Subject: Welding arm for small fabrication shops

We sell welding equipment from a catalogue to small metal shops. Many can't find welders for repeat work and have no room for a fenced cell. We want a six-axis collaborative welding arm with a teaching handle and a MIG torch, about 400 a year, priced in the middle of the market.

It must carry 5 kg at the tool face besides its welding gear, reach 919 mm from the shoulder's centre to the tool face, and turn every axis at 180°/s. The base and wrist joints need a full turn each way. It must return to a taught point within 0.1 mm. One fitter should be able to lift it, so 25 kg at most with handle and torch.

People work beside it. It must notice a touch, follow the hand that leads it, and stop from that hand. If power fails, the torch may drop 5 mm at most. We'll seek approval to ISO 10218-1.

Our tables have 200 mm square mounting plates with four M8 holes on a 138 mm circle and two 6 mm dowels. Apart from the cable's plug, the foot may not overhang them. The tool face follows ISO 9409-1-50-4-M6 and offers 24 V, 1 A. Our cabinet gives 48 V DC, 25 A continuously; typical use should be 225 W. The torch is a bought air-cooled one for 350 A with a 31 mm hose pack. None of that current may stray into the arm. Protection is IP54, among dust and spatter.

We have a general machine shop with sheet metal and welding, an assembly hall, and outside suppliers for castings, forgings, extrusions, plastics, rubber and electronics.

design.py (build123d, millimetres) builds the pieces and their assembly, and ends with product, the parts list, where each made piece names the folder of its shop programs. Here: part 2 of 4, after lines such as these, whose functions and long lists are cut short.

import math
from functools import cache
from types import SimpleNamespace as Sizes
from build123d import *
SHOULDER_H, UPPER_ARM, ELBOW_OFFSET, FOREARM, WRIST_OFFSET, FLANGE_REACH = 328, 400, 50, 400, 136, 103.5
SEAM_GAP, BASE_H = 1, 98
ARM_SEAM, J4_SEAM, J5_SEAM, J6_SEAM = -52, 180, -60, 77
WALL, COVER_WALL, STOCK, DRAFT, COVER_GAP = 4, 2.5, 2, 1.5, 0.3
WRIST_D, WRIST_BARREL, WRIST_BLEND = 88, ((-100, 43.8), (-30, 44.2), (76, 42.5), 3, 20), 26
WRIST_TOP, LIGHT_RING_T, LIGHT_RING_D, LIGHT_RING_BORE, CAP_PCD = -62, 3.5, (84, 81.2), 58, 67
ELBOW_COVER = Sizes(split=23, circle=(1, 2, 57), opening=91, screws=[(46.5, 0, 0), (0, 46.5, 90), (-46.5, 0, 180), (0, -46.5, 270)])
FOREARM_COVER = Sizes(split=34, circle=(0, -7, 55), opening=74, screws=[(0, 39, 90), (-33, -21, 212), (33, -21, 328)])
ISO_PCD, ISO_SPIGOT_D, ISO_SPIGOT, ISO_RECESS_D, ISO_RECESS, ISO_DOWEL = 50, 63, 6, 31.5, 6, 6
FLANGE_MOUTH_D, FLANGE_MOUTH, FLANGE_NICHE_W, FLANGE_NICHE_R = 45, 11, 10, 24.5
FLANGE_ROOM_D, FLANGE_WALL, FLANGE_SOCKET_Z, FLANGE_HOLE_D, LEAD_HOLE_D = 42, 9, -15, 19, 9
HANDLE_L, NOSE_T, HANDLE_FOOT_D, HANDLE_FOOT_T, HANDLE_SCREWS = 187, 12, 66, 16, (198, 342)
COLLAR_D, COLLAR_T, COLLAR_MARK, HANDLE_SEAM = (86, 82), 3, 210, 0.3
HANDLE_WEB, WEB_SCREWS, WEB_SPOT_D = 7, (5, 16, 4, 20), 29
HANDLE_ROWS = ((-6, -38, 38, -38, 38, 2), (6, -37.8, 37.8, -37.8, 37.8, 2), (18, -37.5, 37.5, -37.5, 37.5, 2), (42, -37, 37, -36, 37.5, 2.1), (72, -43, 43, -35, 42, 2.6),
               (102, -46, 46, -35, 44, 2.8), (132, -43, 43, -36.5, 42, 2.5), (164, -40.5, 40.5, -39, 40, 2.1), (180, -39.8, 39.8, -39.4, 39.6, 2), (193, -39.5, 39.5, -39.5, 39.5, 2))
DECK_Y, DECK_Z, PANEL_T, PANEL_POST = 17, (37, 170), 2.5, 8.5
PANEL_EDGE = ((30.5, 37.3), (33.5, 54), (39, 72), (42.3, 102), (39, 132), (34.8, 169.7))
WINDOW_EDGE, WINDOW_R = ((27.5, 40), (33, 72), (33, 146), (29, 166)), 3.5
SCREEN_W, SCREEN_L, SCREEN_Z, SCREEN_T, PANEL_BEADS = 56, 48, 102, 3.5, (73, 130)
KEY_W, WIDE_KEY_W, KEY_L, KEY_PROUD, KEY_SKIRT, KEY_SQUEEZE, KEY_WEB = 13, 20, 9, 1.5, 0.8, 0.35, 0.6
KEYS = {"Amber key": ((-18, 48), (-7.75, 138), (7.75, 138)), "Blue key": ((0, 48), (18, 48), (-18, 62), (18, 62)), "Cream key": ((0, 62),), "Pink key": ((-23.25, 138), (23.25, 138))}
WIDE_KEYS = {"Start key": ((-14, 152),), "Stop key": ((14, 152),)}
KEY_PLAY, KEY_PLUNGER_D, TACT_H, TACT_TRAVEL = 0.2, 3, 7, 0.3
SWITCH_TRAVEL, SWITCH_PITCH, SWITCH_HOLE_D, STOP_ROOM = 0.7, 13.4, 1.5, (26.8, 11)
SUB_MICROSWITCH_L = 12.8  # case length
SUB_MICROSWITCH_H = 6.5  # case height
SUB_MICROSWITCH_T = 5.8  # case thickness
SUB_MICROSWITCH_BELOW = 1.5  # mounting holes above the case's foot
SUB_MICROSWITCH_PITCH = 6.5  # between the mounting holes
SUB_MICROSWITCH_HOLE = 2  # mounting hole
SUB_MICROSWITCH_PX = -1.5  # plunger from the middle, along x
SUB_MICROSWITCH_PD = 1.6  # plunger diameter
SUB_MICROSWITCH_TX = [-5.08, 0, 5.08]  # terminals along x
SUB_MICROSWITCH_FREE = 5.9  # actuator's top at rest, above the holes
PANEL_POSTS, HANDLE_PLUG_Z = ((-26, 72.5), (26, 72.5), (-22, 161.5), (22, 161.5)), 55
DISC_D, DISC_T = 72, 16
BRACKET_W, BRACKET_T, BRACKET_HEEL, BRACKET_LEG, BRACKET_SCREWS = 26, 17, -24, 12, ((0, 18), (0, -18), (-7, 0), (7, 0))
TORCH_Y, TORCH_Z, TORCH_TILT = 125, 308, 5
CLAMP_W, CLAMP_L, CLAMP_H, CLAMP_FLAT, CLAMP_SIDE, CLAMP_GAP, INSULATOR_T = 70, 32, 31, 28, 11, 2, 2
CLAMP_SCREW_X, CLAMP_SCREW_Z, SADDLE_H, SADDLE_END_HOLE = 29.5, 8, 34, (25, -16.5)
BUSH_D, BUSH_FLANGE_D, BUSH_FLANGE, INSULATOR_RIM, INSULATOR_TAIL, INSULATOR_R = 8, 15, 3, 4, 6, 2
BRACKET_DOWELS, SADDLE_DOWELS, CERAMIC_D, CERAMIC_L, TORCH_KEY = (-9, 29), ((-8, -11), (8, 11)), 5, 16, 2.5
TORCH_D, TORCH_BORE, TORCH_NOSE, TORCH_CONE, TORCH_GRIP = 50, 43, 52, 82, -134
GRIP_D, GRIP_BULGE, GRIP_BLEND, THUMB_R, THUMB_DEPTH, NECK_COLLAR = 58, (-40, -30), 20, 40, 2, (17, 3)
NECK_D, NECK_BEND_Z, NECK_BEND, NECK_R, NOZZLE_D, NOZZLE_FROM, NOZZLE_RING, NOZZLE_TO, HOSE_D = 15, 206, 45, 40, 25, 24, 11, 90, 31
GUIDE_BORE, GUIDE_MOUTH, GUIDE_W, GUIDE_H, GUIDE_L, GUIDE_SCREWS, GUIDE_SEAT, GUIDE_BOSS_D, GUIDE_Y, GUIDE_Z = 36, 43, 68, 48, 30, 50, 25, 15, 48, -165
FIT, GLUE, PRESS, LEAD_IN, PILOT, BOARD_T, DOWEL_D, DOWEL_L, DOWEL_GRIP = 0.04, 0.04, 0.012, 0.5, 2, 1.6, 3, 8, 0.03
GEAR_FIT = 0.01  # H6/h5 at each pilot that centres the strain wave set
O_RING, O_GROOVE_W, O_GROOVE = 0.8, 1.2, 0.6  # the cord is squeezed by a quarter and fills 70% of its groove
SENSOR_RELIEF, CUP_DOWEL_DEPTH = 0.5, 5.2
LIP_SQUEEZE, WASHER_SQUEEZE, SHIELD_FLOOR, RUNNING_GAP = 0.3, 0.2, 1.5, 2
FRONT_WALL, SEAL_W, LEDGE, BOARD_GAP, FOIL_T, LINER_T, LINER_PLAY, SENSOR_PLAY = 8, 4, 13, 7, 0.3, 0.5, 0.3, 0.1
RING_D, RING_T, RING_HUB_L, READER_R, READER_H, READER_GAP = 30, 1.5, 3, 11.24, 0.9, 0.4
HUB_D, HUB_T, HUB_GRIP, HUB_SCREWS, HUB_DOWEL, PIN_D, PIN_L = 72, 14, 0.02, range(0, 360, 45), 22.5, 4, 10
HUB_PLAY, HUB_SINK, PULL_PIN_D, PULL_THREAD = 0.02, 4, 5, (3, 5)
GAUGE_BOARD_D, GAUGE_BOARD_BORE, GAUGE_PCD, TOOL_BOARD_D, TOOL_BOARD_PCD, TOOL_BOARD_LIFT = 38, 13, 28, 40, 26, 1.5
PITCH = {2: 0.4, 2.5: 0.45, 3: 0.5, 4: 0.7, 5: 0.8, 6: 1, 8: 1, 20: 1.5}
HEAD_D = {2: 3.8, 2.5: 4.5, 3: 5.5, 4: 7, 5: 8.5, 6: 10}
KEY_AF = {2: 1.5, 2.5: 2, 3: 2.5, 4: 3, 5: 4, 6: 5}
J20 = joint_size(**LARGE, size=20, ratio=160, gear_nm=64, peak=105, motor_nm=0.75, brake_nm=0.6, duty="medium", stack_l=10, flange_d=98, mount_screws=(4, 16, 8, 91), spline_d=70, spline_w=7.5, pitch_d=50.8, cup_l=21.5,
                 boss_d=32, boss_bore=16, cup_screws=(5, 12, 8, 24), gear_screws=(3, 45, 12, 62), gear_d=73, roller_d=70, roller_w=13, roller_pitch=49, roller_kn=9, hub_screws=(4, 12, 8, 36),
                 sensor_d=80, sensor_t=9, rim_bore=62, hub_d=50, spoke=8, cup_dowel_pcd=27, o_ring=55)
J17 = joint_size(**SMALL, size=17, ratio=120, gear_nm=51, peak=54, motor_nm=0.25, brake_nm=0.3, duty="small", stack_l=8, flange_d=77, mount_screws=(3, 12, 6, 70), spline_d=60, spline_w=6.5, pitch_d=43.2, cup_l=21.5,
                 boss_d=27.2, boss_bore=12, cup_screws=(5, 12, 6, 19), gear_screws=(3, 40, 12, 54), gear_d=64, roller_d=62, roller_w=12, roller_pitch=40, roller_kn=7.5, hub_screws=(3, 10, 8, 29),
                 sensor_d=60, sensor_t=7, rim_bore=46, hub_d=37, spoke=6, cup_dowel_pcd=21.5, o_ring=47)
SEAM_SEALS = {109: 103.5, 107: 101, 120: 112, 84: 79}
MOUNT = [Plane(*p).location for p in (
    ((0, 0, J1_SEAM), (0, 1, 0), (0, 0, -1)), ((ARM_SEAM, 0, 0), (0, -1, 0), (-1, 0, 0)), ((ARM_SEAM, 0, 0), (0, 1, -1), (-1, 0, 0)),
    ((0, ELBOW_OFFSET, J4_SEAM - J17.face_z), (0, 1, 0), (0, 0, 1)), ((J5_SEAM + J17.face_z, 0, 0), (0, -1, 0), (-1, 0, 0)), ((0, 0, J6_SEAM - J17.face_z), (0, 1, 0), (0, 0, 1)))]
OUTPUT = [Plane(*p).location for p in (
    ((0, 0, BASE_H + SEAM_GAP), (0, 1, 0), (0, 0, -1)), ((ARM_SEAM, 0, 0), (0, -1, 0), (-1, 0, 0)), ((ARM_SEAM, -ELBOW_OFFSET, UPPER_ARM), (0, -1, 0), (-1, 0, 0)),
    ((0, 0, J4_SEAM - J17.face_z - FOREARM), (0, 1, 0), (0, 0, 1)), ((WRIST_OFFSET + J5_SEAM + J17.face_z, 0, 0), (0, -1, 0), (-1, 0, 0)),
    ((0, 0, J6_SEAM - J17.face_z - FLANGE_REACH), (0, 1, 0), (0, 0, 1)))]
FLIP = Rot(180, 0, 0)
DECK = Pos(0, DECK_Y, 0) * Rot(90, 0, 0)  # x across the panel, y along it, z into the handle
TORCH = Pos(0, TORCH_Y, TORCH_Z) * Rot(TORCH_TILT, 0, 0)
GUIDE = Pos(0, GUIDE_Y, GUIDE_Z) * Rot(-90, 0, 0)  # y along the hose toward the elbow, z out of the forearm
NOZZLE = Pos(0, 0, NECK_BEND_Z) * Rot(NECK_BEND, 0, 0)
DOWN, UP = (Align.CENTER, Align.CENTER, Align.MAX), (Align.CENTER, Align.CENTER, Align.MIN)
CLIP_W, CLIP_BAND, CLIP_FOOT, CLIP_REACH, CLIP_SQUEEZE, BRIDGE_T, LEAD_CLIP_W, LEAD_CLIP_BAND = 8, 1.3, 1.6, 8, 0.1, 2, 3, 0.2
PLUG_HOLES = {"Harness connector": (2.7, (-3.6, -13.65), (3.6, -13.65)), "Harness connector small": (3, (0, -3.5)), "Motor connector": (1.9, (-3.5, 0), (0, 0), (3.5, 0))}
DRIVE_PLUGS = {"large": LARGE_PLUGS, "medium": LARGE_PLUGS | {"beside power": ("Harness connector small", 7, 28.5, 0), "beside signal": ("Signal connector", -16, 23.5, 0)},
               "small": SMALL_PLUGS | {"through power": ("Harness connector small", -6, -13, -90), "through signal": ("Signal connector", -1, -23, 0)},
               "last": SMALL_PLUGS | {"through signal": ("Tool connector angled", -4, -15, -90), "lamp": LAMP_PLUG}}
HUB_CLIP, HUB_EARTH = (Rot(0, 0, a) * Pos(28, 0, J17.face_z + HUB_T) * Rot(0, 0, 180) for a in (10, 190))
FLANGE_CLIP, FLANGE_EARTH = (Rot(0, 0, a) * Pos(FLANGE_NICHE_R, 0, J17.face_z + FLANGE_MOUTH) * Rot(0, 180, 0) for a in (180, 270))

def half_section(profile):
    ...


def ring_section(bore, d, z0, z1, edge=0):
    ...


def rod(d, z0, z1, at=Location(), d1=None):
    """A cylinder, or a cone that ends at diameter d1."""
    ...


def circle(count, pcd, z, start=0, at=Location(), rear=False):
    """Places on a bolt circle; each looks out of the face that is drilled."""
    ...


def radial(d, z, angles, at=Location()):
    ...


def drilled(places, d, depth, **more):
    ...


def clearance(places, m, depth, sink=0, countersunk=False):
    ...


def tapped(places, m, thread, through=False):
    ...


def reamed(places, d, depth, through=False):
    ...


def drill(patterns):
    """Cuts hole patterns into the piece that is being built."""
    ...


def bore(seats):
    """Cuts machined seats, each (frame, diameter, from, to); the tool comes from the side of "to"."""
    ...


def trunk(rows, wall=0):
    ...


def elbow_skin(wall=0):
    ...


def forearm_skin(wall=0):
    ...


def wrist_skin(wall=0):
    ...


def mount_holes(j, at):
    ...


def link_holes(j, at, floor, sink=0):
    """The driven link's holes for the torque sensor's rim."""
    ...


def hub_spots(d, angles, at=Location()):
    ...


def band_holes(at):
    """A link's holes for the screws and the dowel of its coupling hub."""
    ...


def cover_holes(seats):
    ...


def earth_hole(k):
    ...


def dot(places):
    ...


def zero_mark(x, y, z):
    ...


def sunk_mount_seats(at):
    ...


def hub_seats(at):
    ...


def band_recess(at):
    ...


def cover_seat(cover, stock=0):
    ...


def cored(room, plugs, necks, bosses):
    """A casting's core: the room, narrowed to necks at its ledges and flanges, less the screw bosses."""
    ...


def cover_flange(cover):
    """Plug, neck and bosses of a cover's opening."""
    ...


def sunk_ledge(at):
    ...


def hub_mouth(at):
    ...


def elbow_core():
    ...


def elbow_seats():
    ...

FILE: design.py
def elbow_holes():
    return [*mount_holes(J20, MOUNT[2]), *mount_holes(J17, MOUNT[3]), cover_holes(cover_flange(ELBOW_COVER)[2]), earth_hole(2), zero_mark(ARM_SEAM + 4, -54.5, 0)]


def make_elbow():
    with BuildPart() as elbow:
        add(elbow_skin())
        add([rod(200, 0, 60, MOUNT[2]), rod(120, J17.face_z, 90, MOUNT[3]), cover_seat(ELBOW_COVER)], mode=Mode.SUBTRACT)
        add(elbow_core(), mode=Mode.SUBTRACT)
        bore(elbow_seats())
        drill(elbow_holes())
    return elbow.part


def forearm_core():
    *flange, bosses = cover_flange(FOREARM_COVER)
    return cored(forearm_skin(WALL), *zip(hub_mouth(OUTPUT[3]), sunk_ledge(MOUNT[4]), flange), bosses)


def forearm_seats():
    return hub_seats(OUTPUT[3]) + sunk_mount_seats(MOUNT[4])


def guide_screws(z=0, at=GUIDE):
    return circle(2, GUIDE_SCREWS, z, 0, at)


def guide_bosses():
    return [rod(GUIDE_BOSS_D + 2, -26, 0, s, GUIDE_BOSS_D) for s in guide_screws()]


def forearm_holes():
    return [*band_holes(OUTPUT[3]), *mount_holes(J17, MOUNT[4]), cover_holes(cover_flange(FOREARM_COVER)[2]), tapped(guide_screws(), 6, 11.5), zero_mark(J5_SEAM + 4, -44.2, 0)]


def make_forearm():
    with BuildPart() as forearm:
        add(forearm_skin())
        add(guide_bosses())
        add([band_recess(OUTPUT[3]), rod(120, J17.face_z, 90, MOUNT[4]), cover_seat(FOREARM_COVER)], mode=Mode.SUBTRACT)
        add(forearm_core(), mode=Mode.SUBTRACT)
        bore(forearm_seats())
        drill(forearm_holes())
    return forearm.part


def wrist_core():
    top = rod(100, WRIST_TOP - 30, WRIST_TOP + WALL), rod(FOREARM_COVER.opening, WRIST_TOP - 22, WRIST_TOP + WALL + 1)
    return cored(wrist_skin(WALL), *zip(hub_mouth(OUTPUT[4]), sunk_ledge(MOUNT[5]), top), circle(4, CAP_PCD, WRIST_TOP, 45, rear=True))


def wrist_seats():
    return hub_seats(OUTPUT[4]) + sunk_mount_seats(MOUNT[5])


def wrist_holes():
    return [*band_holes(OUTPUT[4]), *mount_holes(J17, MOUNT[5]), cover_holes(circle(4, CAP_PCD, WRIST_TOP, 45, rear=True))]


def make_wrist():
    with BuildPart() as wrist:
        add(wrist_skin())
        add([band_recess(OUTPUT[4]), rod(100, J6_SEAM, 120), rod(110, -100, WRIST_TOP)], mode=Mode.SUBTRACT)
        add(wrist_core(), mode=Mode.SUBTRACT)
        bore(wrist_seats())
        drill(wrist_holes())
    return wrist.part


# ================================================================ joint pieces that are made
# A profile runs round the half section: from the bore at the rear, out, forward along the outside, and back through the bore.
def turned(profile, holes=()):
    with BuildPart() as piece:
        revolve(half_section(profile), Axis.Z)
        drill(holes)
    return piece.part


def screw_circle(screws, z, rear=False):
    return circle(screws[2], screws[3], z, 90 if screws[2] == 3 else 180 / screws[2], rear=rear)


def posts(j, z):
    return circle(4, j.shield_pcd, z, 45, rear=True)


def cooling_grooves(j):
    """(root diameter, from, to) of each groove between the housing's ribs."""
    return [(j.stator_d + 5, z - 4, z) for z in range(-9, int(j.rear_z) + 13, -6)]


def motor_housing_profile(j):
    seat, stator, windings, lip = j.front_bearing[1] + GLUE / 2, j.stator_d + GLUE, j.stator_d - 2 * j.stator_rim + 1, j.front_bearing[2] - FRONT_WALL
    return [(stator, j.rear_z, LEAD_IN), (j.body_d, j.rear_z, LEAD_IN), (j.body_d, -6), (j.pilot_d - FIT, -5), (j.pilot_d - FIT, 0), (j.flange_d, 0, LEAD_IN),
            (j.flange_d, j.flange_t, LEAD_IN), (j.spline_d + GEAR_FIT, j.flange_t, LEAD_IN), (j.spline_d + GEAR_FIT, j.spline_z), (j.grease_d, j.spline_z), (j.grease_d, SEAL_W),
            (j.seal_d, SEAL_W, LEAD_IN), (j.seal_d, 0), (j.seal_d - 1.5, 0), (j.seal_d - 1.5, lip), (seat, lip), (seat, -FRONT_WALL, LEAD_IN),
            (windings, -FRONT_WALL), (windings, j.stack_z), (stator, j.stack_z)]


def motor_housing_holes(j):
    m = j.gear_screws[0]
    return [clearance(screw_circle(j.mount_screws, j.flange_t), j.mount_screws[0], j.flange_t), reamed(circle(1, j.mount_screws[3], j.flange_t), DOWEL_D - DOWEL_GRIP, j.flange_t, True),
            tapped(screw_circle(j.gear_screws, j.spline_z), m, 2 * m + 1.2), tapped(posts(j, j.rear_z), j.post, 2 * j.post + 1)]


def o_ring_stations(j):
    """The middles of the three grooves that seal the grease room inside its screws: behind and before the circular spline, and under the output bearing."""
    return j.spline_z - O_GROOVE / 2, j.spline_z + j.spline_w + O_GROOVE / 2, j.cup_z - O_GROOVE / 2


def o_ring_groove(j, z):
    return ring_section(j.o_ring + O_RING - O_GROOVE_W, j.o_ring + O_RING + O_GROOVE_W, z - O_GROOVE / 2, z + O_GROOVE / 2)


def motor_housing(j):
    with BuildPart() as housing:
        revolve(half_section(motor_housing_profile(j)), Axis.Z)
        for root, z0, z1 in cooling_grooves(j):
            revolve(ring_section(root, j.flange_d, z0, z1), Axis.Z, mode=Mode.SUBTRACT)
        revolve(o_ring_groove(j, o_ring_stations(j)[0]), Axis.Z, mode=Mode.SUBTRACT)
        drill(motor_housing_holes(j))
    return housing.part


def gear_housing_profile(j):
    rear, d, room = j.spline_z + j.spline_w, j.gear_d, j.grease_d
    return [(j.spline_d + GEAR_FIT, rear - PILOT, 0.3), (d, rear - PILOT, 0.3), (d, j.cup_z + PILOT, 0.3), (j.roller_d + GEAR_FIT, j.cup_z + PILOT, 0.3), (j.roller_d + GEAR_FIT, j.cup_z),
            (room, j.cup_z), (room, rear), (j.spline_d + GEAR_FIT, rear)]


def gear_housing_holes(j):
    return [clearance(screw_circle(j.gear_screws, j.cup_z), j.gear_screws[0], j.cup_l)]


def gear_housing(j):
    with BuildPart() as housing:
        revolve(half_section(gear_housing_profile(j)), Axis.Z)
        for z in o_ring_stations(j)[1:]:
            revolve(o_ring_groove(j, z), Axis.Z, mode=Mode.SUBTRACT)
        drill(gear_housing_holes(j))
    return housing.part


def bearing_stations(j):
    """The rear faces of the rotor's front and rear bearings."""
    return -FRONT_WALL, j.shield_z + SHIELD_FLOOR + j.washer_gap


def end_shield_profile(j):
    """z = 0 is the face that bears on the motor housing. The rear bearing slides in its seat, against a wave washer."""
    seat, width, floor = j.rear_bearing[1] + FIT / 2, j.rear_bearing[2] + j.washer_gap, SHIELD_FLOOR - j.shield_t
    return [(seat - 4, -j.shield_t), (j.body_d, -j.shield_t, 0.3), (j.body_d, 0), (j.stator_d, 0), (j.stator_d, PILOT, LEAD_IN), (seat + 5, PILOT),
            (seat + 5, floor + width, 0.3), (seat, floor + width, LEAD_IN), (seat, floor), (seat - 4, floor)]


def end_shield_holes(j):
    return [clearance(posts(j, -j.shield_t), j.post, j.shield_t), tapped(screw_circle(j.brake_screws, -j.shield_t, True), j.brake_screws[0], j.shield_t + PILOT, True),
            drilled(circle(1, 2 * j.lead_r, -j.shield_t, rear=True), j.lead_d + 1.5, j.shield_t + PILOT, through=True)]


def shaft_seats(j):
    """Diameters of the rotor shaft's bore, of its seat for the brake and of that for the encoder hub."""
    return j.tube_d + 1, j.rear_bearing[0] - 0.5, j.tube_d + 3


def hub_stop(j):
    """The shaft's shoulder for the encoder hub, just behind the brake's hub."""
    return j.shield_z - j.brake_hub - 0.5


def encoder_hub_profile(j):
    """Pressed on the rotor shaft's tail. It carries the motor's encoder ring, and the sealed bearing that steadies the cable tube and shuts the gear's grease in.
    z = 0 is the brake's back."""
    seat, bearing, neck, rim = shaft_seats(j)[2], j.tube_bearing[1] + GLUE / 2, j.tube_bearing[1] + 2.5, RING_D + 2.5
    face, floor, front = (z - j.brake_z for z in (j.ring_z + RING_T, j.steady_z + j.tube_bearing[2], hub_stop(j)))
    return [(RING_D + GLUE / 2, face - 0.8, 0.2), (rim, face - 0.8, 0.2), (rim, -1, 0.3), (neck, -1), (neck, front, 0.3), (seat, front, 0.2),
            (seat, floor), (bearing, floor), (bearing, face, 0.3), (RING_D + GLUE / 2, face)]


def rotor_shaft_profile(j):
    (hollow, brake, ring), front, rear = shaft_seats(j), j.front_bearing[0] + PRESS, j.rear_bearing[0] + PRESS
    front_z, rear_z = bearing_stations(j)
    rotor_end, shoulder = j.stack_z - j.stack_l - 2, rear_z + j.rear_bearing[2]
    return [(hollow, j.tail_z), (ring + HUB_GRIP, j.tail_z, 0.3), (ring + HUB_GRIP, hub_stop(j)), (brake - GLUE, hub_stop(j), 0.2), (brake - GLUE, rear_z - 2), (rear, rear_z - 1),
            (rear, shoulder), (rear + 2.5, shoulder), (rear + 2.5, rotor_end), (j.rotor_bore - GLUE, rotor_end, LEAD_IN), (j.rotor_bore - GLUE, j.stack_z + 2),
            (j.rotor_bore + 3, j.stack_z + 2), (j.rotor_bore + 3, front_z - 1), (front + 3, front_z - 1), (front + 3, front_z), (front, front_z),
            (front, j.spline_z + 2.5, LEAD_IN), (hollow, j.spline_z + 2.5)]


def rotor_shaft_holes(j):
    return [tapped(screw_circle(j.cam_screws, j.spline_z + 2.5), j.cam_screws[0], j.cam_screws[1] - j.spline_w + 4)]


def rotor_relief(j):
    """(root diameter, from, to) of the waist between the two lands that carry the rotor."""
    return j.rear_bearing[0] + 2, j.stack_z - j.stack_l + 2, j.stack_z - 2


def brake_flat(j):
    """The flat that drives the brake disc: its distance from the axis, and where it ends."""
    return shaft_seats(j)[1] / 2 - 0.6, j.shield_z - 1


def rotor_shaft(j):
    (across, end), (root, *waist) = brake_flat(j), rotor_relief(j)
    with BuildPart() as shaft:
        revolve(half_section(rotor_shaft_profile(j)), Axis.Z)
        revolve(ring_section(root, j.stator_bore, *waist), Axis.Z, mode=Mode.SUBTRACT)
        with Locations((across, 0, end)):
            Box(3, 20, j.brake_l, align=(Align.MIN, Align.CENTER, Align.MAX), mode=Mode.SUBTRACT)
        drill(rotor_shaft_holes(j))
    return shaft.part


def cup_hub_profile(j):
    """Centres and clamps the flexspline, and carries the cable tube. z = 0 is the cup's output face."""
    return [(j.tube_end - HUB_GRIP, -6, 0.3), (j.boss_d, -6, LEAD_IN), (j.boss_d, -3, LEAD_IN), (j.boss_bore - GEAR_FIT, -3), (j.boss_bore - GEAR_FIT, 5, LEAD_IN), (j.tube_bore, 5, LEAD_IN),
            (j.tube_bore, 3), (j.tube_end - HUB_GRIP, 3)]


def cup_hub_holes(j):
    return [clearance(screw_circle(j.cup_screws, -6, True), j.cup_screws[0], 3)]


def cable_tube_profile(j):
    """Ground all along: the front end is pressed into the cup hub, and the rear shoulder sets the output ring's air gap."""
    rear, shoulder, front = j.output_ring_z - RING_HUB_L, j.cup_z - 7, j.cup_z + 3
    return [(j.tube_bore, rear), (j.tube_end, rear, 0.2), (j.tube_end, j.output_ring_z), (j.tube_d - GLUE / 2, j.output_ring_z), (j.tube_d - GLUE / 2, shoulder),
            (j.tube_end, shoulder), (j.tube_end, front, 0.2), (j.tube_bore, front)]


def cable_tube(j):
    return turned(cable_tube_profile(j))


def liner_ends(j):
    return j.output_ring_z - RING_HUB_L - 1, j.gauge_z + FOIL_T


def cable_liner(j):
    """Keeps the twisting harness off the metal."""
    with BuildPart() as liner:
        revolve(ring_section(j.tube_bore - LINER_PLAY - 2 * LINER_T, j.tube_bore - LINER_PLAY, *liner_ends(j)), Axis.Z)
    return liner.part


def torque_sensor_profile(j):
    """The hub stands proud toward the bearing and the rim toward the link. Both steps end short of the spokes, which touch nothing."""
    d, hub, rim, web = j.sensor_d - SENSOR_PLAY, j.hub_d - 2 * SENSOR_RELIEF, j.rim_bore + 2 * SENSOR_RELIEF, j.sensor_z + SENSOR_RELIEF
    return [(j.tube_bore, j.sensor_z - PILOT, LEAD_IN), (j.boss_bore - FIT, j.sensor_z - PILOT, LEAD_IN), (j.boss_bore - FIT, j.sensor_z), (hub, j.sensor_z), (hub, web), (d, web, LEAD_IN),
            (d, j.face_z, LEAD_IN), (rim, j.face_z), (rim, j.gauge_z), (j.tube_bore, j.gauge_z, LEAD_IN)]


def hub_dowel(j, z):
    """Clocks the sensor on the output bearing."""
    return circle(1, j.hub_screws[3], z, 45)


def torque_sensor_holes(j):
    thick = j.sensor_t + SENSOR_RELIEF
    return [clearance(screw_circle(j.hub_screws, j.gauge_z), j.hub_screws[0], thick, j.gauge_z - j.hub_seat_z), tapped(circle(8, j.rim_pcd, j.face_z, 22.5), j.link_m, thick, True),
            reamed(circle(1, j.rim_pcd, j.face_z), DOWEL_D - DOWEL_GRIP, thick, True), tapped(circle(2, GAUGE_PCD, j.gauge_z), 2, 4.2),
            reamed(hub_dowel(j, j.gauge_z), DOWEL_D - DOWEL_GRIP, thick, True)]


def sensor_windows(j):
    """The windows between the four spokes: their circle's radius, their width, and the angle from a spoke to the centre of a window's end."""
    r, width = (j.rim_bore + j.hub_d) / 4, (j.rim_bore - j.hub_d) / 2
    return r, width, math.degrees(math.asin((j.spoke + width) / 2 / r))


def torque_sensor(j):
    r, width, start = sensor_windows(j)
    with BuildPart() as sensor:
        revolve(half_section(torque_sensor_profile(j)), Axis.Z)
        with BuildSketch(Plane.XY.offset(j.gauge_z)):
            with PolarLocations(0, 4):
                SlotArc(Edge.make_circle(r, start_angle=start, end_angle=90 - start), width)
        extrude(amount=-j.sensor_t, mode=Mode.SUBTRACT)
        drill(torque_sensor_holes(j))
    return sensor.part


def coupling_hub_profile():
    j = J17
    return [(j.sensor_d, j.face_z - PILOT, LEAD_IN), (HUB_D - HUB_PLAY, j.face_z - PILOT, LEAD_IN), (HUB_D - HUB_PLAY, j.face_z + HUB_T, 1), (j.rim_bore - 2, j.face_z + HUB_T, LEAD_IN),
            (j.rim_bore - 2, j.face_z + 1), (j.rim_bore, j.face_z), (j.sensor_d, j.face_z)]


def coupling_hub_holes():
    return [*link_holes(J17, Location(), HUB_T, HUB_SINK), tapped(hub_spots(HUB_D, HUB_SCREWS), 4, (HUB_D - J17.rim_bore) / 2 + 1, True),
            reamed(hub_spots(HUB_D, [HUB_DOWEL]), PULL_PIN_D + 0.02, 4.5), tapped([HUB_CLIP, HUB_EARTH], 3, 9)]


def make_coupling_hub():
    return turned(coupling_hub_profile(), coupling_hub_holes())


def round_board(d, hole, screws, pcd, start, notch=0):
    """A bare board; two notches, from that radius outward, pass the motor's and the brake's leads."""
    with BuildPart() as board:
        with BuildSketch():
            Circle(d / 2)
            if hole:
                Circle(hole / 2, mode=Mode.SUBTRACT)
            with PolarLocations(pcd / 2, screws[1], start):
                Circle(screws[0] / 2 + 0.1, mode=Mode.SUBTRACT)
            if notch:
                with PolarLocations(notch + 15, 2):
                    RectangleRounded(30, 15, 1.5, mode=Mode.SUBTRACT)
        extrude(amount=BOARD_T)
    return board.part


def drive_board_blank(j):
    return round_board(j.body_d, j.tube_bore + 2, (j.post, 4), j.shield_pcd, 45)


def drive_board(j, board):
    with BuildPart() as card:
        add(drive_board_blank(j))
        for kind, x, y, angle, *_ in drive_plugs(j, board).values():
            if kind in PLUG_HOLES:
                d, *spots = PLUG_HOLES[kind]
                drill([drilled([plug_place(kind, x, y, angle) * Pos(*s) for s in spots], d, BOARD_T, through=True)])
    return card.part


def encoder_board(j):
    return round_board(j.body_d, j.tube_d + 0.8, (j.post, 4), j.shield_pcd, 45, j.brake_lead_r - 3)


def make_gauge_board():
    return round_board(GAUGE_BOARD_D, GAUGE_BOARD_BORE, (2, 2), GAUGE_PCD, 0)


def make_light_board():
    with BuildPart() as board:
        Cylinder((LIGHT_RING_BORE - GLUE) / 2, BOARD_T, align=UP)
    return board.part


def make_tool_board():
    return round_board(TOOL_BOARD_D, 0, (2, 2), TOOL_BOARD_PCD, 90)


def drive_plugs(j, board):
    """All connectors of a drive board; the last three hang on the motor's side."""
    return DRIVE_PLUGS[board] | {"motor": ("Motor connector", j.brake_d / 2 + 3.5, 0, 90, True), "brake": ("Two-way connector", -j.brake_lead_r, 0, 90, True), "encoder": board_link(j)}


def board_link(j):
    return "Board link", 0, j.body_d / 2 - 5, 0, True


def bridge_clip(j):
    """The clip's seat on the bridge; x points to the joint's axis."""
    return Pos((j.body_d - CLIP_W) / 2, 0, BRIDGE_T) * Rot(0, 0, 180)


def clip_bridge_holes(j):
    return [tapped([bridge_clip(j)], 3, BRIDGE_T, True)]


def clip_bridge(j, holes=()):
    """Spans two posts behind the drive board, and carries the clip that keeps the harness's twist from the plugs."""
    ends = [place.position for place in circle(4, j.shield_pcd, 0, -45)[:2]]
    middle = (bridge_clip(j).position.X, 0)
    with BuildPart() as bridge:
        with BuildSketch():
            SlotArc(Edge.make_three_point_arc(ends[0], middle, ends[1]), 2 * j.post + 1)
            with Locations(middle):
                Circle(CLIP_W / 2)
            with Locations(*ends):
                Circle(j.post / 2 + 0.1, mode=Mode.SUBTRACT)
        extrude(amount=BRIDGE_T)
        drill(holes)
    return bridge.part


# ================================================================ joint pieces that are bought
def circular_spline(j):
    return turned([(j.pitch_d + 0.2, j.spline_z), (j.spline_d, j.spline_z, LEAD_IN), (j.spline_d, j.spline_z + j.spline_w, LEAD_IN), (j.pitch_d + 0.2, j.spline_z + j.spline_w, 0.3)],
                  [clearance(screw_circle(j.gear_screws, j.spline_z + j.spline_w), j.gear_screws[0], j.spline_w)])


def cup_dowels(j):
    """Two hardened dowels key the cup to the output bearing, so that it can't shift under the output encoder; the cup hub shuts them in.
    On greasy faces the screws alone hold 180, 103 and 61 N m in the three sizes, and half as much again degreased; the dowels add 105, 85 and 65."""
    return circle(2, j.cup_dowel_pcd, j.cup_z)


def flexspline(j):
    rim, teeth, inside = j.spline_z + 0.3, j.spline_z + j.spline_w + 1, j.pitch_d - 1.8
    return turned([(inside, rim), (j.pitch_d, rim), (j.pitch_d, teeth), (j.pitch_d - 0.8, teeth + 1), (j.pitch_d - 0.8, j.cup_z - 1.5, 1), (j.boss_d, j.cup_z - 1.5), (j.boss_d, j.cup_z),
                   (j.boss_bore, j.cup_z), (j.boss_bore, j.cup_z - 3, LEAD_IN), (j.boss_d, j.cup_z - 3), (j.boss_d + 2, j.cup_z - 2.1), (inside, j.cup_z - 2.1, 0.7)],
                  [clearance(screw_circle(j.cup_screws, j.cup_z), j.cup_screws[0], 3), reamed(cup_dowels(j), DOWEL_D, 3, True)])


def wave_generator(j):
    """The cam with its thin ball bearing, drawn round."""
    rear, front, d, hollow, seat = j.spline_z + 0.5, j.spline_z + j.spline_w - 0.5, j.pitch_d - 1.9, shaft_seats(j)[0], j.front_bearing[0] + PRESS + GEAR_FIT
    return turned([(seat, rear, 0.3), (d, rear), (d, front, 0.3), (d - 2, front), (d - 2, front - 1), (d - 8, front - 1), (d - 8, front), (hollow, front), (hollow, rear + PILOT), (seat, rear + PILOT)],
                  [clearance(screw_circle(j.cam_screws, front), j.cam_screws[0], front - rear - PILOT)])


def stator(j):
    with BuildPart() as stack:
        revolve(ring_section(j.stator_bore, j.stator_d, j.stack_z - j.stack_l, j.stack_z, LEAD_IN), Axis.Z)
        with Locations((0, 0, j.stack_z)), PolarLocations(j.stator_bore / 2, 18, 10):
            Box(2.4, 1.2, j.stack_l, align=DOWN, mode=Mode.SUBTRACT)  # slot mouths
    return stack.part


def windings(j):
    inner, outer, low = j.stator_bore + 2.6, j.stator_d - 2 * j.stator_rim, j.stack_z - j.stack_l - j.winding_h
    with BuildPart() as coils:
        for z in (low, j.stack_z):
            revolve(ring_section(inner, outer, z, z + j.winding_h), Axis.Z)
        with Locations((0, 0, low), (0, 0, j.stack_z + j.winding_h)), PolarLocations((inner + outer) / 4, 18, 10):
            Box(10, 1, 1.5 * j.winding_h, mode=Mode.SUBTRACT)  # between the 18 coils
    return coils.part


def rotor(j):
    d = j.stator_bore - 1.2
    with BuildPart() as magnets:
        revolve(half_section([(j.rotor_bore, j.stack_z - j.stack_l - 2), (d, j.stack_z - j.stack_l - 2), (d, j.stack_z + 2), (j.rotor_bore, j.stack_z + 2, LEAD_IN)]), Axis.Z)
        with PolarLocations(d / 2, 20):
            Box(4, 0.5, 100, mode=Mode.SUBTRACT)  # between the 20 magnets
    return magnets.part


def gear_screw_seat(j):
    return j.spline_z - 2 * j.gear_screws[0] + j.gear_screws[1]


def roller_outer(j):
    d, mid, front, half = j.roller_pitch + 0.5, j.cup_z + j.roller_w / 2, j.cup_z + j.roller_w, j.roller_pitch / 16
    return turned([(d, j.cup_z), (j.roller_d, j.cup_z, LEAD_IN), (j.roller_d, front, 0.3), (d, front), (d, mid + half), (d + 2 * half, mid), (d, mid - half)],
                  [clearance(screw_circle(j.gear_screws, front), j.gear_screws[0], j.roller_w, front - gear_screw_seat(j))])


def roller_inner_holes(j):
    return [tapped(screw_circle(j.cup_screws, j.cup_z, True), j.cup_screws[0], 10), tapped(screw_circle(j.hub_screws, j.sensor_z), j.hub_screws[0], 9)]


def roller_inner(j):
    """The row of crossed rollers is drawn as one ridge on this ring."""
    d, mid, half = j.roller_pitch - 0.5, j.cup_z + j.roller_w / 2, j.roller_pitch / 16 + 0.46
    return turned([(j.boss_bore, j.cup_z, 0.3), (d, j.cup_z), (d, mid - half), (d + 2 * half, mid), (d, mid + half), (d, j.sensor_z), (j.boss_bore, j.sensor_z, LEAD_IN)],
                  [*roller_inner_holes(j), reamed(hub_dowel(j, j.sensor_z), DOWEL_D + 0.02, 4), reamed([p * FLIP for p in cup_dowels(j)], DOWEL_D - PRESS, CUP_DOWEL_DEPTH + 1)])


def bearing_ring(sizes, outer):
    """The row of balls is drawn as one ridge on the inner ring."""
    d, outside, width = sizes
    split_d, ridge = d + 0.32 * (outside - d), min(2, (outside - d) / 4)
    land = outside - 1.5 * ridge
    race = lambda root: [(root, width / 2 - 1), (root + ridge, width / 2 - 0.5), (root + ridge, width / 2 + 0.5), (root, width / 2 + 1)]
    if outer:
        return turned([(split_d + 0.1, 0.3), (land, 0.3), (land, 0), (outside, 0, 0.3), (outside, width, 0.3), (land, width), (land, width - 0.3),
                       (split_d + 0.1, width - 0.3), *race(split_d + 0.1)[::-1]])
    return turned([(d, 0, 0.3), (split_d, 0), *race(split_d), (split_d, width), (d, width, 0.3)])


def wave_washer(j):
    """Three waves, drawn a little into the end shield."""
    d, hole, sheet, height, _ = j.washer
    rim = lambda r: Edge.make_spline([(r * math.cos(a), r * math.sin(a), (height - sheet) * (1 + math.cos(3 * a)) / 2) for a in map(math.radians, range(0, 360, 10))], periodic=True)
    with BuildPart() as washer:
        extrude(Face.make_surface_from_curves(rim(hole / 2), rim(d / 2)), amount=sheet, dir=(0, 0, 1))
    return washer.part

def shaft_seal(j):
    d, out = j.front_bearing[0] + PRESS, j.seal_d
    return turned([(d + 1.6, 0), (out, 0, 0.4), (out, SEAL_W), (out - 1.8, SEAL_W), (out - 1.8, 1.2), (d + 2.6, 1.2), (d + 2.4, 3.7), (d + 1.4, 3.7), (d, 2.9)])


def o_ring(j):
    with BuildPart() as ring:
        Torus((j.o_ring + O_RING) / 2, O_RING / 2)
    return ring.part


def seam_seal(d):
    """An axial lip ring in the gap between two links, drawn at its free height."""
    inside, lip = SEAM_SEALS[d], SEAM_GAP + LIP_SQUEEZE
    return turned([(inside, 0), (d, 0), (d, 0.4), (d - 2.4, 0.4), (d - 0.6, lip), (d - 1.8, lip), (d - 3.8, 0.4), (inside, 0.4)])


def brake_body(j):
    """Friction plate, armature, springs and coil; the disc runs in the gap behind the plate."""
    hole, room = shaft_seats(j)[1] + 5, j.brake_screws[3] - j.brake_screws[0] - 2
    return turned([(hole, -j.brake_l), (j.brake_d, -j.brake_l, 0.3), (j.brake_d, -4.2), (j.brake_d - 2, -4.2), (j.brake_d - 2, -1.8), (j.brake_d, -1.8), (j.brake_d, 0), (hole, 0),
                   (hole, -1.8), (room, -1.8), (room, -4.2), (hole, -4.2)], [clearance(screw_circle(j.brake_screws, -j.brake_l, True), j.brake_screws[0], j.brake_l, j.brake_l + brake_screw_seat(j))])


def brake_screw_seat(j):
    return j.shield_t + 1 - j.brake_screws[1]


def brake_disc(j):
    seat, disc = shaft_seats(j)[1], j.brake_screws[3] - j.brake_screws[0] - 3
    with BuildPart() as hub:
        revolve(half_section([(0, -j.brake_hub), (seat + 4, -j.brake_hub), (seat + 4, -4.1), (disc, -4.1), (disc, -1.9), (seat + 4, -1.9), (seat + 4, -1), (0, -1)]), Axis.Z)
        with BuildSketch():
            Circle(seat / 2)
            with Locations((brake_flat(j)[0] + 0.03, 0)):
                Rectangle(3, seat, align=(Align.MIN, Align.CENTER), mode=Mode.SUBTRACT)
        extrude(amount=-10, mode=Mode.SUBTRACT)
    return hub.part


def motor_ring(j):
    """Magnetised rubber on a steel back; z = 0 is the face that is read."""
    hole = shaft_seats(j)[0]
    return turned([(hole, 0), (RING_D, 0), (RING_D, RING_T, 0.2), (hole, RING_T)])


def output_ring(j):
    seat, hub = j.tube_end + GLUE / 2, j.tube_end + 2
    return turned([(seat, 0), (RING_D, 0), (RING_D, RING_T, 0.2), (hub, RING_T), (hub, RING_HUB_L, 0.2), (seat, RING_HUB_L)])


def gauge_foil(j):
    """Eight strain gauges, two on each spoke, wired as two separate bridges."""
    r = sensor_windows(j)[0]
    with BuildPart() as foil:
        with BuildSketch():
            Circle(j.hub_screws[3] / 2 - j.hub_screws[0] - 0.3)
            with PolarLocations(0, 2, 0, 180):
                Rectangle(2 * r + 3, 4.5)
            Circle(GAUGE_BOARD_BORE / 2 + 0.2, mode=Mode.SUBTRACT)
            with PolarLocations(GAUGE_PCD / 2, 2):
                Circle(1.2, mode=Mode.SUBTRACT)
        extrude(amount=FOIL_T)
    return foil.part


# ================================================================ flange, handle and torch holder
def iso_holes(z):
    return [tapped(circle(4, ISO_PCD, z, 45), 6, 10.5), reamed(circle(1, ISO_PCD, z, 180), ISO_DOWEL, 6)]


def iso_mate_holes(thick):
    return [clearance(circle(4, ISO_PCD, thick, 45), 6, thick, thick - 7), reamed(circle(1, ISO_PCD, thick, 180), ISO_DOWEL - DOWEL_GRIP, thick, True)]


def tool_flange_profile():
    seat = J6_SEAM - FLANGE_REACH
    return [(J17.sensor_d, seat - PILOT, LEAD_IN), (HUB_D, seat - PILOT, LEAD_IN), (HUB_D, seat + SEAM_GAP), (WRIST_D, seat + SEAM_GAP, LEAD_IN), (WRIST_D, -12), (COLLAR_D[0], -ISO_SPIGOT, 0.3),
            (ISO_SPIGOT_D - FIT, -ISO_SPIGOT), (ISO_SPIGOT_D - FIT, 0, LEAD_IN),
            (ISO_RECESS_D, 0, LEAD_IN), (ISO_RECESS_D, -ISO_RECESS), (FLANGE_HOLE_D, -ISO_RECESS, LEAD_IN), (FLANGE_HOLE_D, -FLANGE_WALL), (FLANGE_ROOM_D, -FLANGE_WALL),
            (FLANGE_ROOM_D, seat + FLANGE_MOUTH), (FLANGE_MOUTH_D, seat + FLANGE_MOUTH), (FLANGE_MOUTH_D, seat, LEAD_IN), (J17.sensor_d, seat)]


def flange_socket():
    return radial(WRIST_D, FLANGE_SOCKET_Z, [180])[0]


def flange_niches():
    """The screws of the cable clip and of the earth lug, each on the floor of a niche in the room's wall."""
    return [OUTPUT[5] * seat for seat in (FLANGE_CLIP, FLANGE_EARTH)]


def tool_flange_holes():
    socket = tapped([flange_socket()], 8, 13)
    socket.depth, socket.sink_d, socket.sink = (WRIST_D - FLANGE_ROOM_D) / 2 + 1, 10.5, 3
    floor = FLANGE_REACH - J6_SEAM
    return [*link_holes(J17, OUTPUT[5], floor, floor - HUB_T), *iso_holes(0), socket, tapped(circle(2, TOOL_BOARD_PCD, -ISO_RECESS, 90), 2, FLANGE_WALL - ISO_RECESS, True),
            tapped(flange_niches(), 3, 9.5)]


def make_tool_flange():
    with BuildPart() as flange:
        revolve(half_section(tool_flange_profile()), Axis.Z)
        with BuildSketch(*flange_niches()):
            SlotCenterPoint((FLANGE_NICHE_W / 2, 0), (0, 0), FLANGE_NICHE_W)
        extrude(amount=FLANGE_MOUTH, mode=Mode.SUBTRACT)
        drill(tool_flange_holes())
    return flange.part


def handle_foot_profile():
    """Its collar centres on the flange's spigot and carries on the grey ring."""
    rear = HANDLE_SEAM - ISO_SPIGOT
    return [(ISO_SPIGOT_D, rear, LEAD_IN), (COLLAR_D[0], rear, 0.3), (COLLAR_D[1], COLLAR_T, 1.5), (HANDLE_FOOT_D - FIT, COLLAR_T), (HANDLE_FOOT_D - FIT, HANDLE_FOOT_T, 1),
            (LEAD_HOLE_D, HANDLE_FOOT_T, 0.3), (LEAD_HOLE_D, 0, LEAD_IN), (ISO_SPIGOT_D, 0)]


def handle_foot_holes():
    return [*iso_mate_holes(HANDLE_FOOT_T), tapped(screw_circle(WEB_SCREWS, HANDLE_FOOT_T), WEB_SCREWS[0], HANDLE_FOOT_T, True), reamed(circle(1, ISO_PCD, HANDLE_FOOT_T), PIN_D - DOWEL_GRIP, PIN_L - 3),
            tapped(handle_screw_spots(HANDLE_FOOT_D), 4, 9), dot(radial(sum(COLLAR_D) / 2, (COLLAR_T - ISO_SPIGOT) / 2, [COLLAR_MARK]))]


def handle_screw_spots(d):
    return radial(d, (COLLAR_T + HANDLE_FOOT_T + 1) / 2, HANDLE_SCREWS)


def make_handle_foot():
    return turned(handle_foot_profile(), handle_foot_holes())


def mirrored(edge):
    return [*edge, *[(-x, y) for x, y in edge[::-1]]]


def window(inset=0):
    with BuildSketch() as opening:
        Polygon(*mirrored(WINDOW_EDGE), align=None)
        fillet(opening.vertices(), WINDOW_R)
        if inset:
            offset(amount=-inset)
    return opening.sketch


def handle_core():
    floor = HANDLE_FOOT_T + HANDLE_WEB + STOCK
    with BuildPart() as core:
        add(trunk(HANDLE_ROWS, WALL))
        with Locations((0, DECK_Y - WALL, floor)):
            Box(120, 80, HANDLE_L - NOSE_T - floor, align=(Align.CENTER, Align.MAX, Align.MIN), mode=Mode.INTERSECT)
        add([rod(HANDLE_FOOT_D - 2, floor, DECK_Z[0] - WALL - 1), rod(24, HANDLE_L - NOSE_T - 1, HANDLE_L + 24)])
        extrude(DECK * Pos(0, 0, WALL + 1) * window(STOCK), amount=20, dir=(0, 1, 0))
    return core.solid()


def handle_body_seats():
    return [(Location(), HANDLE_FOOT_D, HANDLE_FOOT_T, 0), (Location(), ISO_RECESS_D, HANDLE_L - ISO_RECESS, HANDLE_L), (Location(), WEB_SPOT_D, HANDLE_FOOT_T + HANDLE_WEB, HANDLE_L)]


def handle_screw_holes():
    return clearance(handle_screw_spots(75.4), 4, 5, countersunk=True)


def handle_body_holes():
    """Four screws, driven through the nose, draw the body's web onto the foot."""
    return [*iso_holes(HANDLE_L), handle_screw_holes(), clearance(screw_circle(WEB_SCREWS, HANDLE_FOOT_T, True), WEB_SCREWS[0], HANDLE_WEB + 1),
            drilled([Pos(0, 0, HANDLE_FOOT_T) * FLIP], LEAD_HOLE_D + 2, HANDLE_WEB + 1, through=True), reamed(circle(1, ISO_PCD, HANDLE_FOOT_T, rear=True), PIN_D + 0.02, 4),
            dot(radial(2 * HANDLE_ROWS[-2][2], HANDLE_L - 4, [180]))]


def make_handle_body():
    with BuildPart() as body:
        add(trunk(HANDLE_ROWS))
        add(rod(140, COLLAR_T + HANDLE_SEAM, HANDLE_L), mode=Mode.INTERSECT)
        with Locations((0, DECK_Y, DECK_Z[0])):
            Box(120, 40, DECK_Z[1] - DECK_Z[0], align=(Align.CENTER, Align.MIN, Align.MIN), mode=Mode.SUBTRACT)
        add(handle_core(), mode=Mode.SUBTRACT)
        extrude(DECK * window(), amount=WALL + 0.5, mode=Mode.SUBTRACT)
        bore(handle_body_seats())
        drill(handle_body_holes())
    return body.part


def key_spots():
    return [(x, y, width) for keys, width in ((KEYS, KEY_W), (WIDE_KEYS, WIDE_KEY_W)) for spots in keys.values() for x, y in spots]


def make_handle_panel():
    """z = 0 lies on the handle's deck; the posts carry the board."""
    with BuildPart() as panel:
        with BuildSketch():
            with BuildLine():
                right = Spline(*PANEL_EDGE)
                left = mirror(right, Plane.YZ)
                Line(right @ 0, left @ 0)
                Line(right @ 1, left @ 1)
            make_face()
            with Locations((0, SCREEN_Z)):
                RectangleRounded(SCREEN_W + 0.4, SCREEN_L + 0.4, 0.5, mode=Mode.SUBTRACT)
            for x, y, width in key_spots():
                with Locations((x, y)):
                    RectangleRounded(width + 0.5, KEY_L + 0.5, 1.75, mode=Mode.SUBTRACT)
        extrude(amount=PANEL_T, dir=(0, 0, -1))
        with BuildSketch(Plane.XY.offset(-PANEL_T)), Locations(*[(0, y) for y in PANEL_BEADS]):
            SlotOverall(76, 1.5)
        extrude(amount=-0.5)
        with Locations(*PANEL_POSTS):
            Cone(2.55, 2.4, PANEL_POST, align=UP)
            with Locations((0, 0, -0.6)):
                Cone(0.78, 0.88, PANEL_POST + 0.6, align=UP, mode=Mode.SUBTRACT)
    return panel.part


def key(width, room, plungers):
    """A silicone key: its skirt is squeezed between panel and board round the switch, and its crown gives on a thin web. A plunger is (x, height of its tip over the board)."""
    with BuildPart() as cap:
        with BuildSketch(Plane.XY.offset(-KEY_SQUEEZE)):
            RectangleRounded(room[0] + 2 * KEY_SKIRT, room[1] + 2 * KEY_SKIRT, 2)
        extrude(amount=PANEL_POST + 2 * KEY_SQUEEZE)
        with BuildSketch():
            RectangleRounded(width, KEY_L, 1.5)
        extrude(amount=-PANEL_T - KEY_PROUD)
        fillet(cap.faces().sort_by(Axis.Z)[0].edges(), 0.8)
        with BuildSketch(Plane.XY.offset(KEY_WEB)):
            RectangleRounded(*room, 1.2)
        extrude(amount=PANEL_POST, mode=Mode.SUBTRACT)
        for x, tip in plungers:
            with Locations((x, 0, KEY_WEB)):
                Cylinder(KEY_PLUNGER_D / 2, PANEL_POST - KEY_WEB - tip, align=UP)
    return cap.part


def tact_key(width):
    return key(width, (width + 0.4, KEY_L + 0.4), [(0, TACT_H + KEY_PLAY)])


def make_key():
    return tact_key(KEY_W)


def make_wide_key():
    return tact_key(WIDE_KEY_W)


def stop_switches():
    """The two switches' places on the board, in the stop key's frame. Their pins aren't drawn"""
    return [place * Rot(90, 0, 0) * Pos(0, SUB_MICROSWITCH_BELOW, -SUB_MICROSWITCH_T / 2) for place in circle(2, SWITCH_PITCH, PANEL_POST, rear=True)]


def make_stop_key():
    """A plunger stands over each switch; the pad between them lands on the cases at the end of the switches' travel."""
    plungers = [((place * Pos(SUB_MICROSWITCH_PX, 0)).position.X, SUB_MICROSWITCH_BELOW + SUB_MICROSWITCH_FREE + KEY_PLAY) for place in stop_switches()]
    return key(WIDE_KEY_W, STOP_ROOM, [*plungers, (0, SUB_MICROSWITCH_H + KEY_PLAY + SWITCH_TRAVEL)])


def make_sub_microswitch_case():
    top = SUB_MICROSWITCH_H - SUB_MICROSWITCH_BELOW
    with BuildPart() as case:
        with Locations((0, top - SUB_MICROSWITCH_H / 2, SUB_MICROSWITCH_T / 2)):
            Box(SUB_MICROSWITCH_L, SUB_MICROSWITCH_H, SUB_MICROSWITCH_T)
        chamfer(case.edges().filter_by(Axis.Z), 0.4)
        with Locations((-SUB_MICROSWITCH_PITCH / 2, 0, SUB_MICROSWITCH_T / 2), (SUB_MICROSWITCH_PITCH / 2, 0, SUB_MICROSWITCH_T / 2)):
            Cylinder(SUB_MICROSWITCH_HOLE / 2, SUB_MICROSWITCH_T, mode=Mode.SUBTRACT)
        with Locations(Location((SUB_MICROSWITCH_PX, top - 1, SUB_MICROSWITCH_T / 2), (90, 0, 0))):
            Cylinder(SUB_MICROSWITCH_PD / 2 + 0.05, 2.4, mode=Mode.SUBTRACT)  # the plunger's guide
        with BuildSketch(Plane.XY.offset(SUB_MICROSWITCH_T - 1.2)):
            with Locations((0, top - SUB_MICROSWITCH_H / 2)):
                Rectangle(SUB_MICROSWITCH_L, SUB_MICROSWITCH_H)
                Rectangle(SUB_MICROSWITCH_L - 0.4, SUB_MICROSWITCH_H - 0.4, mode=Mode.SUBTRACT)
        extrude(amount=0.15, mode=Mode.SUBTRACT)  # joint of case and cover
    return case.part


def make_sub_microswitch_plunger():
    foot = SUB_MICROSWITCH_H - SUB_MICROSWITCH_BELOW - 1.2
    with BuildPart() as plunger:
        with Locations(Location((SUB_MICROSWITCH_PX, (SUB_MICROSWITCH_FREE + foot) / 2, SUB_MICROSWITCH_T / 2), (90, 0, 0))):
            Cylinder(SUB_MICROSWITCH_PD / 2, SUB_MICROSWITCH_FREE - foot)
        fillet(plunger.edges().group_by(Axis.Y)[-1], SUB_MICROSWITCH_PD / 5)
    return plunger.part


def handle_board_blank():
    with BuildPart() as board:
        with BuildSketch():
            add(mirror(window(0.8), Plane.XZ, mode=Mode.PRIVATE))
            with Locations(*[(x, -y) for x, y in PANEL_POSTS]):
                Circle(1.25, mode=Mode.SUBTRACT)
        extrude(amount=BOARD_T, dir=(0, 0, 1))
    return board.part


def make_handle_board():
    x, y = WIDE_KEYS["Stop key"][0]
    with BuildPart() as board:
        add(handle_board_blank())
        with Locations(*[(x + place.position.X + pin, -y) for place in stop_switches() for pin in SUB_MICROSWITCH_TX]):
            Hole(SWITCH_HOLE_D / 2)
    return board.part


def make_screen():
    with BuildPart() as screen:
        Box(SCREEN_W + 4, SCREEN_L + 4, SCREEN_T, align=UP)
        Box(SCREEN_W, SCREEN_L, PANEL_T, align=DOWN)
    return screen.part


def adapter_disc_profile():
    return [(0, -4), (ISO_RECESS_D - FIT, -4, LEAD_IN), (ISO_RECESS_D - FIT, 0), (DISC_D, 0, LEAD_IN), (DISC_D, DISC_T, LEAD_IN), (0, DISC_T)]


def bracket_screws(z):
    return [Pos(x, y, z) for x, y in BRACKET_SCREWS]


def bracket_dowels(z):
    return [Pos(0, y, z) for y in BRACKET_DOWELS]


def adapter_disc_holes():
    return [*iso_mate_holes(DISC_T), tapped(bracket_screws(DISC_T), 4, 10), reamed(bracket_dowels(DISC_T), PIN_D - DOWEL_GRIP, PIN_L - 4)]


def make_adapter_disc():
    return turned(adapter_disc_profile(), adapter_disc_holes())


def bracket_outline():
    """(y, z) corners of the bracket, anticlockwise; the fourth is the inner one."""
    rear, tilt = HANDLE_L + DISC_T, math.radians(TORCH_TILT)
    leg = lambda below, z: (TORCH_Y - below / math.cos(tilt) - (z - TORCH_Z) * math.tan(tilt), z)
    tip = lambda below: tuple((TORCH * Pos(0, -below, CLAMP_L / 2)).position)[1:]
    top = SADDLE_H + INSULATOR_T
    return [leg(top, rear), tip(top), tip(top + BRACKET_LEG), leg(top + BRACKET_LEG, rear + BRACKET_T), (BRACKET_HEEL, rear + BRACKET_T), (BRACKET_HEEL, rear)]


def clamp_spots(xs, y):
    return [Pos(x, y, z) * Rot(-90, 0, 0) for x in xs for z in (-CLAMP_SCREW_Z, CLAMP_SCREW_Z)]


def saddle_dowels(y):
    return [Pos(x, y, z) * Rot(-90, 0, 0) for x, z in SADDLE_DOWELS]


def torch_key():
    """The pin in the saddle's bore that sets the torch's angle and depth."""
    return Pos(0, -TORCH_D / 2, 0) * Rot(-90, 0, 0)


def torch_bracket_holes():
    heel, face = HANDLE_L + DISC_T, -SADDLE_H - INSULATOR_T
    return [clearance(bracket_screws(heel + BRACKET_T), 4, BRACKET_T, 5), drilled([TORCH * p for p in clamp_spots([0], face)], BUSH_D, BRACKET_LEG, through=True),
            reamed([TORCH * p for p in saddle_dowels(face)], CERAMIC_D + GLUE / 2, CERAMIC_L / 2), reamed([p * FLIP for p in bracket_dowels(heel)], PIN_D + 0.02, 5)]


def make_torch_bracket():
    with BuildPart() as bracket:
        with BuildSketch(Plane.YZ) as side:
            Polygon(*bracket_outline(), align=None)
            fillet(side.vertices().sort_by_distance(bracket_outline()[3])[0], 6)
        extrude(amount=BRACKET_W / 2, both=True)
        drill(torch_bracket_holes())
    return bracket.part


def clamp_outline(side):
    """A clamp half's corners from the split round to the split: side 1 is the cap, -1 the saddle."""
    return [(side * x, side * y) for x, y in mirrored([(CLAMP_W / 2, CLAMP_GAP / 2), (CLAMP_W / 2, CLAMP_SIDE + 6 * (side < 0)), (CLAMP_FLAT / 2, CLAMP_H if side > 0 else SADDLE_H)])]


def clamp_cap_holes():
    return [clearance(clamp_spots((-CLAMP_SCREW_X, CLAMP_SCREW_X), 21), 4, 20, 13)]


def clamp_saddle_holes():
    return [tapped(clamp_spots((-CLAMP_SCREW_X, CLAMP_SCREW_X), -CLAMP_GAP / 2), 4, 9), reamed([torch_key()], DOWEL_D - DOWEL_GRIP, DOWEL_L - TORCH_KEY),
            tapped([p * FLIP for p in clamp_spots([0], -SADDLE_H)], 5, SADDLE_H - TORCH_D / 2, True), reamed([p * FLIP for p in saddle_dowels(-SADDLE_H)], CERAMIC_D + 0.02, 12, True),
            tapped([Pos(x, y, CLAMP_L / 2) for x, y in mirrored([SADDLE_END_HOLE])], 4, 6)]


def clamp_half(side, holes):
    with BuildPart() as half:
        with BuildSketch():
            Polygon(*clamp_outline(side), align=None)
            Circle(TORCH_D / 2, mode=Mode.SUBTRACT)
        extrude(amount=CLAMP_L / 2, both=True)
        drill(holes)
    return half.part


def make_clamp_cap():
    return clamp_half(1, clamp_cap_holes())


def make_clamp_saddle():
    return clamp_half(-1, clamp_saddle_holes())


def insulator_outline():
    """It stands out all round the saddle's flat: the way over its edge to the bracket is 8 long at the rear, 10 in front and 11 at the sides."""
    return mirrored([(CLAMP_FLAT / 2 + INSULATOR_RIM, y) for y in (-CLAMP_L / 2 - INSULATOR_TAIL, CLAMP_L / 2 + INSULATOR_RIM)])


def insulator_holes():
    spots = ((0, -CLAMP_SCREW_Z), (0, CLAMP_SCREW_Z)), SADDLE_DOWELS
    return [drilled([Pos(x, y, INSULATOR_T) for x, y in pair], d + 0.2, INSULATOR_T, through=True) for pair, d in zip(spots, (BUSH_D, CERAMIC_D))]


def make_insulator():
    with BuildPart() as plate:
        with BuildSketch() as blank:
            Polygon(*insulator_outline(), align=None)
            fillet(blank.vertices(), INSULATOR_R)
        extrude(amount=INSULATOR_T)
        drill(insulator_holes())
    return plate.part


def make_insulating_bush():
    """Lines the bracket round a saddle screw and reaches into the insulator; the way over its flange is 5.7 long."""
    end = 0.3 - BRACKET_LEG - INSULATOR_T
    return turned([(5.2, end), (BUSH_D - 0.2, end, 0.3), (BUSH_D - 0.2, 0), (BUSH_FLANGE_D, 0), (BUSH_FLANGE_D, BUSH_FLANGE), (5.2, BUSH_FLANGE)])


def make_torch_sleeve():
    with BuildPart() as sleeve:
        revolve(ring_section(TORCH_BORE, TORCH_D, -CLAMP_L / 2 - 1, TORCH_NOSE, LEAD_IN), Axis.Z)
        with BuildSketch(Plane.YZ), Locations((0, 35)):
            SlotOverall(24, 7, rotation=90)
        extrude(amount=TORCH_D, both=True, mode=Mode.SUBTRACT)
        drill([reamed([torch_key() * FLIP], DOWEL_D + 0.02, (TORCH_D - TORCH_BORE) / 2, True)])
    return sleeve.part


def make_torch_body():
    rear = -CLAMP_L / 2 - 1
    with BuildPart() as body:
        revolve(half_section([(8, TORCH_GRIP), (41, TORCH_GRIP, 2), (48, -90), *[(GRIP_D, z) for z in GRIP_BULGE], (55, rear), (TORCH_BORE, rear), (TORCH_BORE, 16), (36, 20), (36, 50),
                              (33, 62), (31, 63), (23, TORCH_CONE, 1), (NECK_D, TORCH_CONE), (NECK_D, 60), (8, 60)]), Axis.Z)
        fillet([e for e in body.edges().filter_by(GeomType.CIRCLE) if round(2 * e.radius) == GRIP_D], GRIP_BLEND)
        with Locations((0, 0, GRIP_BULGE[0])), PolarLocations(GRIP_D / 2 + THUMB_R - THUMB_DEPTH, 4, 45):  # hollows for the fingers
            Sphere(THUMB_R, mode=Mode.SUBTRACT)
    return body.part


def make_torch_neck():
    with BuildPart() as neck:
        with BuildLine():
            FilletPolyline((0, 0, 60), NOZZLE.position, (NOZZLE * Pos(0, 0, 55)).position, radius=NECK_R)
        with BuildSketch(Plane.XY.offset(60)):
            Circle(NECK_D / 2)
            Circle(4, mode=Mode.SUBTRACT)
        sweep()
        with BuildSketch(NOZZLE * Pos(0, 0, NOZZLE_FROM)):
            Circle(NECK_COLLAR[0] / 2)
            Circle(NECK_D / 2 - 1, mode=Mode.SUBTRACT)
        extrude(amount=-NECK_COLLAR[1])
    return neck.part


def make_nozzle_ring():
    return turned([(NECK_D, NOZZLE_FROM), (NOZZLE_D, NOZZLE_FROM, 1), (NOZZLE_D, NOZZLE_FROM + NOZZLE_RING, LEAD_IN), (NECK_D, NOZZLE_FROM + NOZZLE_RING)])


def make_gas_nozzle():
    start = NOZZLE_FROM + NOZZLE_RING
    with BuildPart() as nozzle:
        revolve(half_section([(NECK_D, start), (NOZZLE_D - 0.5, start), (NOZZLE_D - 0.5, 70), (18, NOZZLE_TO, LEAD_IN), (14, NOZZLE_TO), (20, 70), (20, 52), (NECK_D, 52)]), Axis.Z)
        for z in (start, 48, 55, 67):  # the seam at the ring, and grip grooves
            revolve(ring_section(NOZZLE_D - 1.5, NOZZLE_D, z, z + 1.5), Axis.Z, mode=Mode.SUBTRACT)
    return nozzle.part


def make_contact_tip():
    with BuildPart() as tip:
        revolve(half_section([(4, 47), (8, 47), (8, 55), (11, 55), (11, 64), (8, 66), (8, 82), (4, NOZZLE_TO - 1), (1.3, NOZZLE_TO - 1), (1.3, 63), (4, 63)]), Axis.Z)
        drill([drilled(radial(11, 59, range(0, 360, 90)), 2, 4.5)])  # gas ports
    return tip.part


def make_hose_guide():
    """The guide's two halves, drawn as one."""
    with BuildPart() as guide:
        with BuildSketch():
            SlotOverall(GUIDE_W, GUIDE_L)
        extrude(amount=GUIDE_H)
        with BuildSketch(Plane.XY.offset(GUIDE_H / 2)):
            with BuildLine():
                bell = ThreePointArc((GUIDE_MOUTH / 2, -GUIDE_L / 2), (GUIDE_BORE / 2, 0), (GUIDE_MOUTH / 2, GUIDE_L / 2))
                Polyline(bell @ 1, (0, GUIDE_L), (0, -GUIDE_L), bell @ 0)
            make_face()
        revolve(axis=Axis((0, 0, GUIDE_H / 2), (0, 1, 0)), mode=Mode.SUBTRACT)
        drill([clearance(guide_screws(GUIDE_H, Location()), 6, GUIDE_H, GUIDE_H - GUIDE_SEAT)])
    return guide.part


def make_hose_plug():
    """The Euro central connector for the wire feeder."""
    with BuildPart() as plug:
        revolve(half_section([(8, 0), (36, 0, 1), (44, 50), (44, 70), (52, 70, 1), (52, 95, 1), (40, 95), (40, 88), (12, 88), (12, 110), (8, 110)]), Axis.Z)
    return plug.part


# ================================================================ standard parts
@cache
def cap_screw(m, length):
    """ISO 4762."""
    return keyed([(0, -length), (m, -length, 0.6 * PITCH[m]), (m, 0), (HEAD_D[m], 0), (HEAD_D[m], m, m / 10), (0, m)], KEY_AF[m], m, 0.55 * m)


def countersunk_screw(m, length):
    """ISO 10642."""
    return keyed([(0, -length), (m, -length, 0.1 * m), (m, -0.62 * m), (2.24 * m, 0), (0, 0)], m / 2 + 0.5, 0, 0.44 * m)
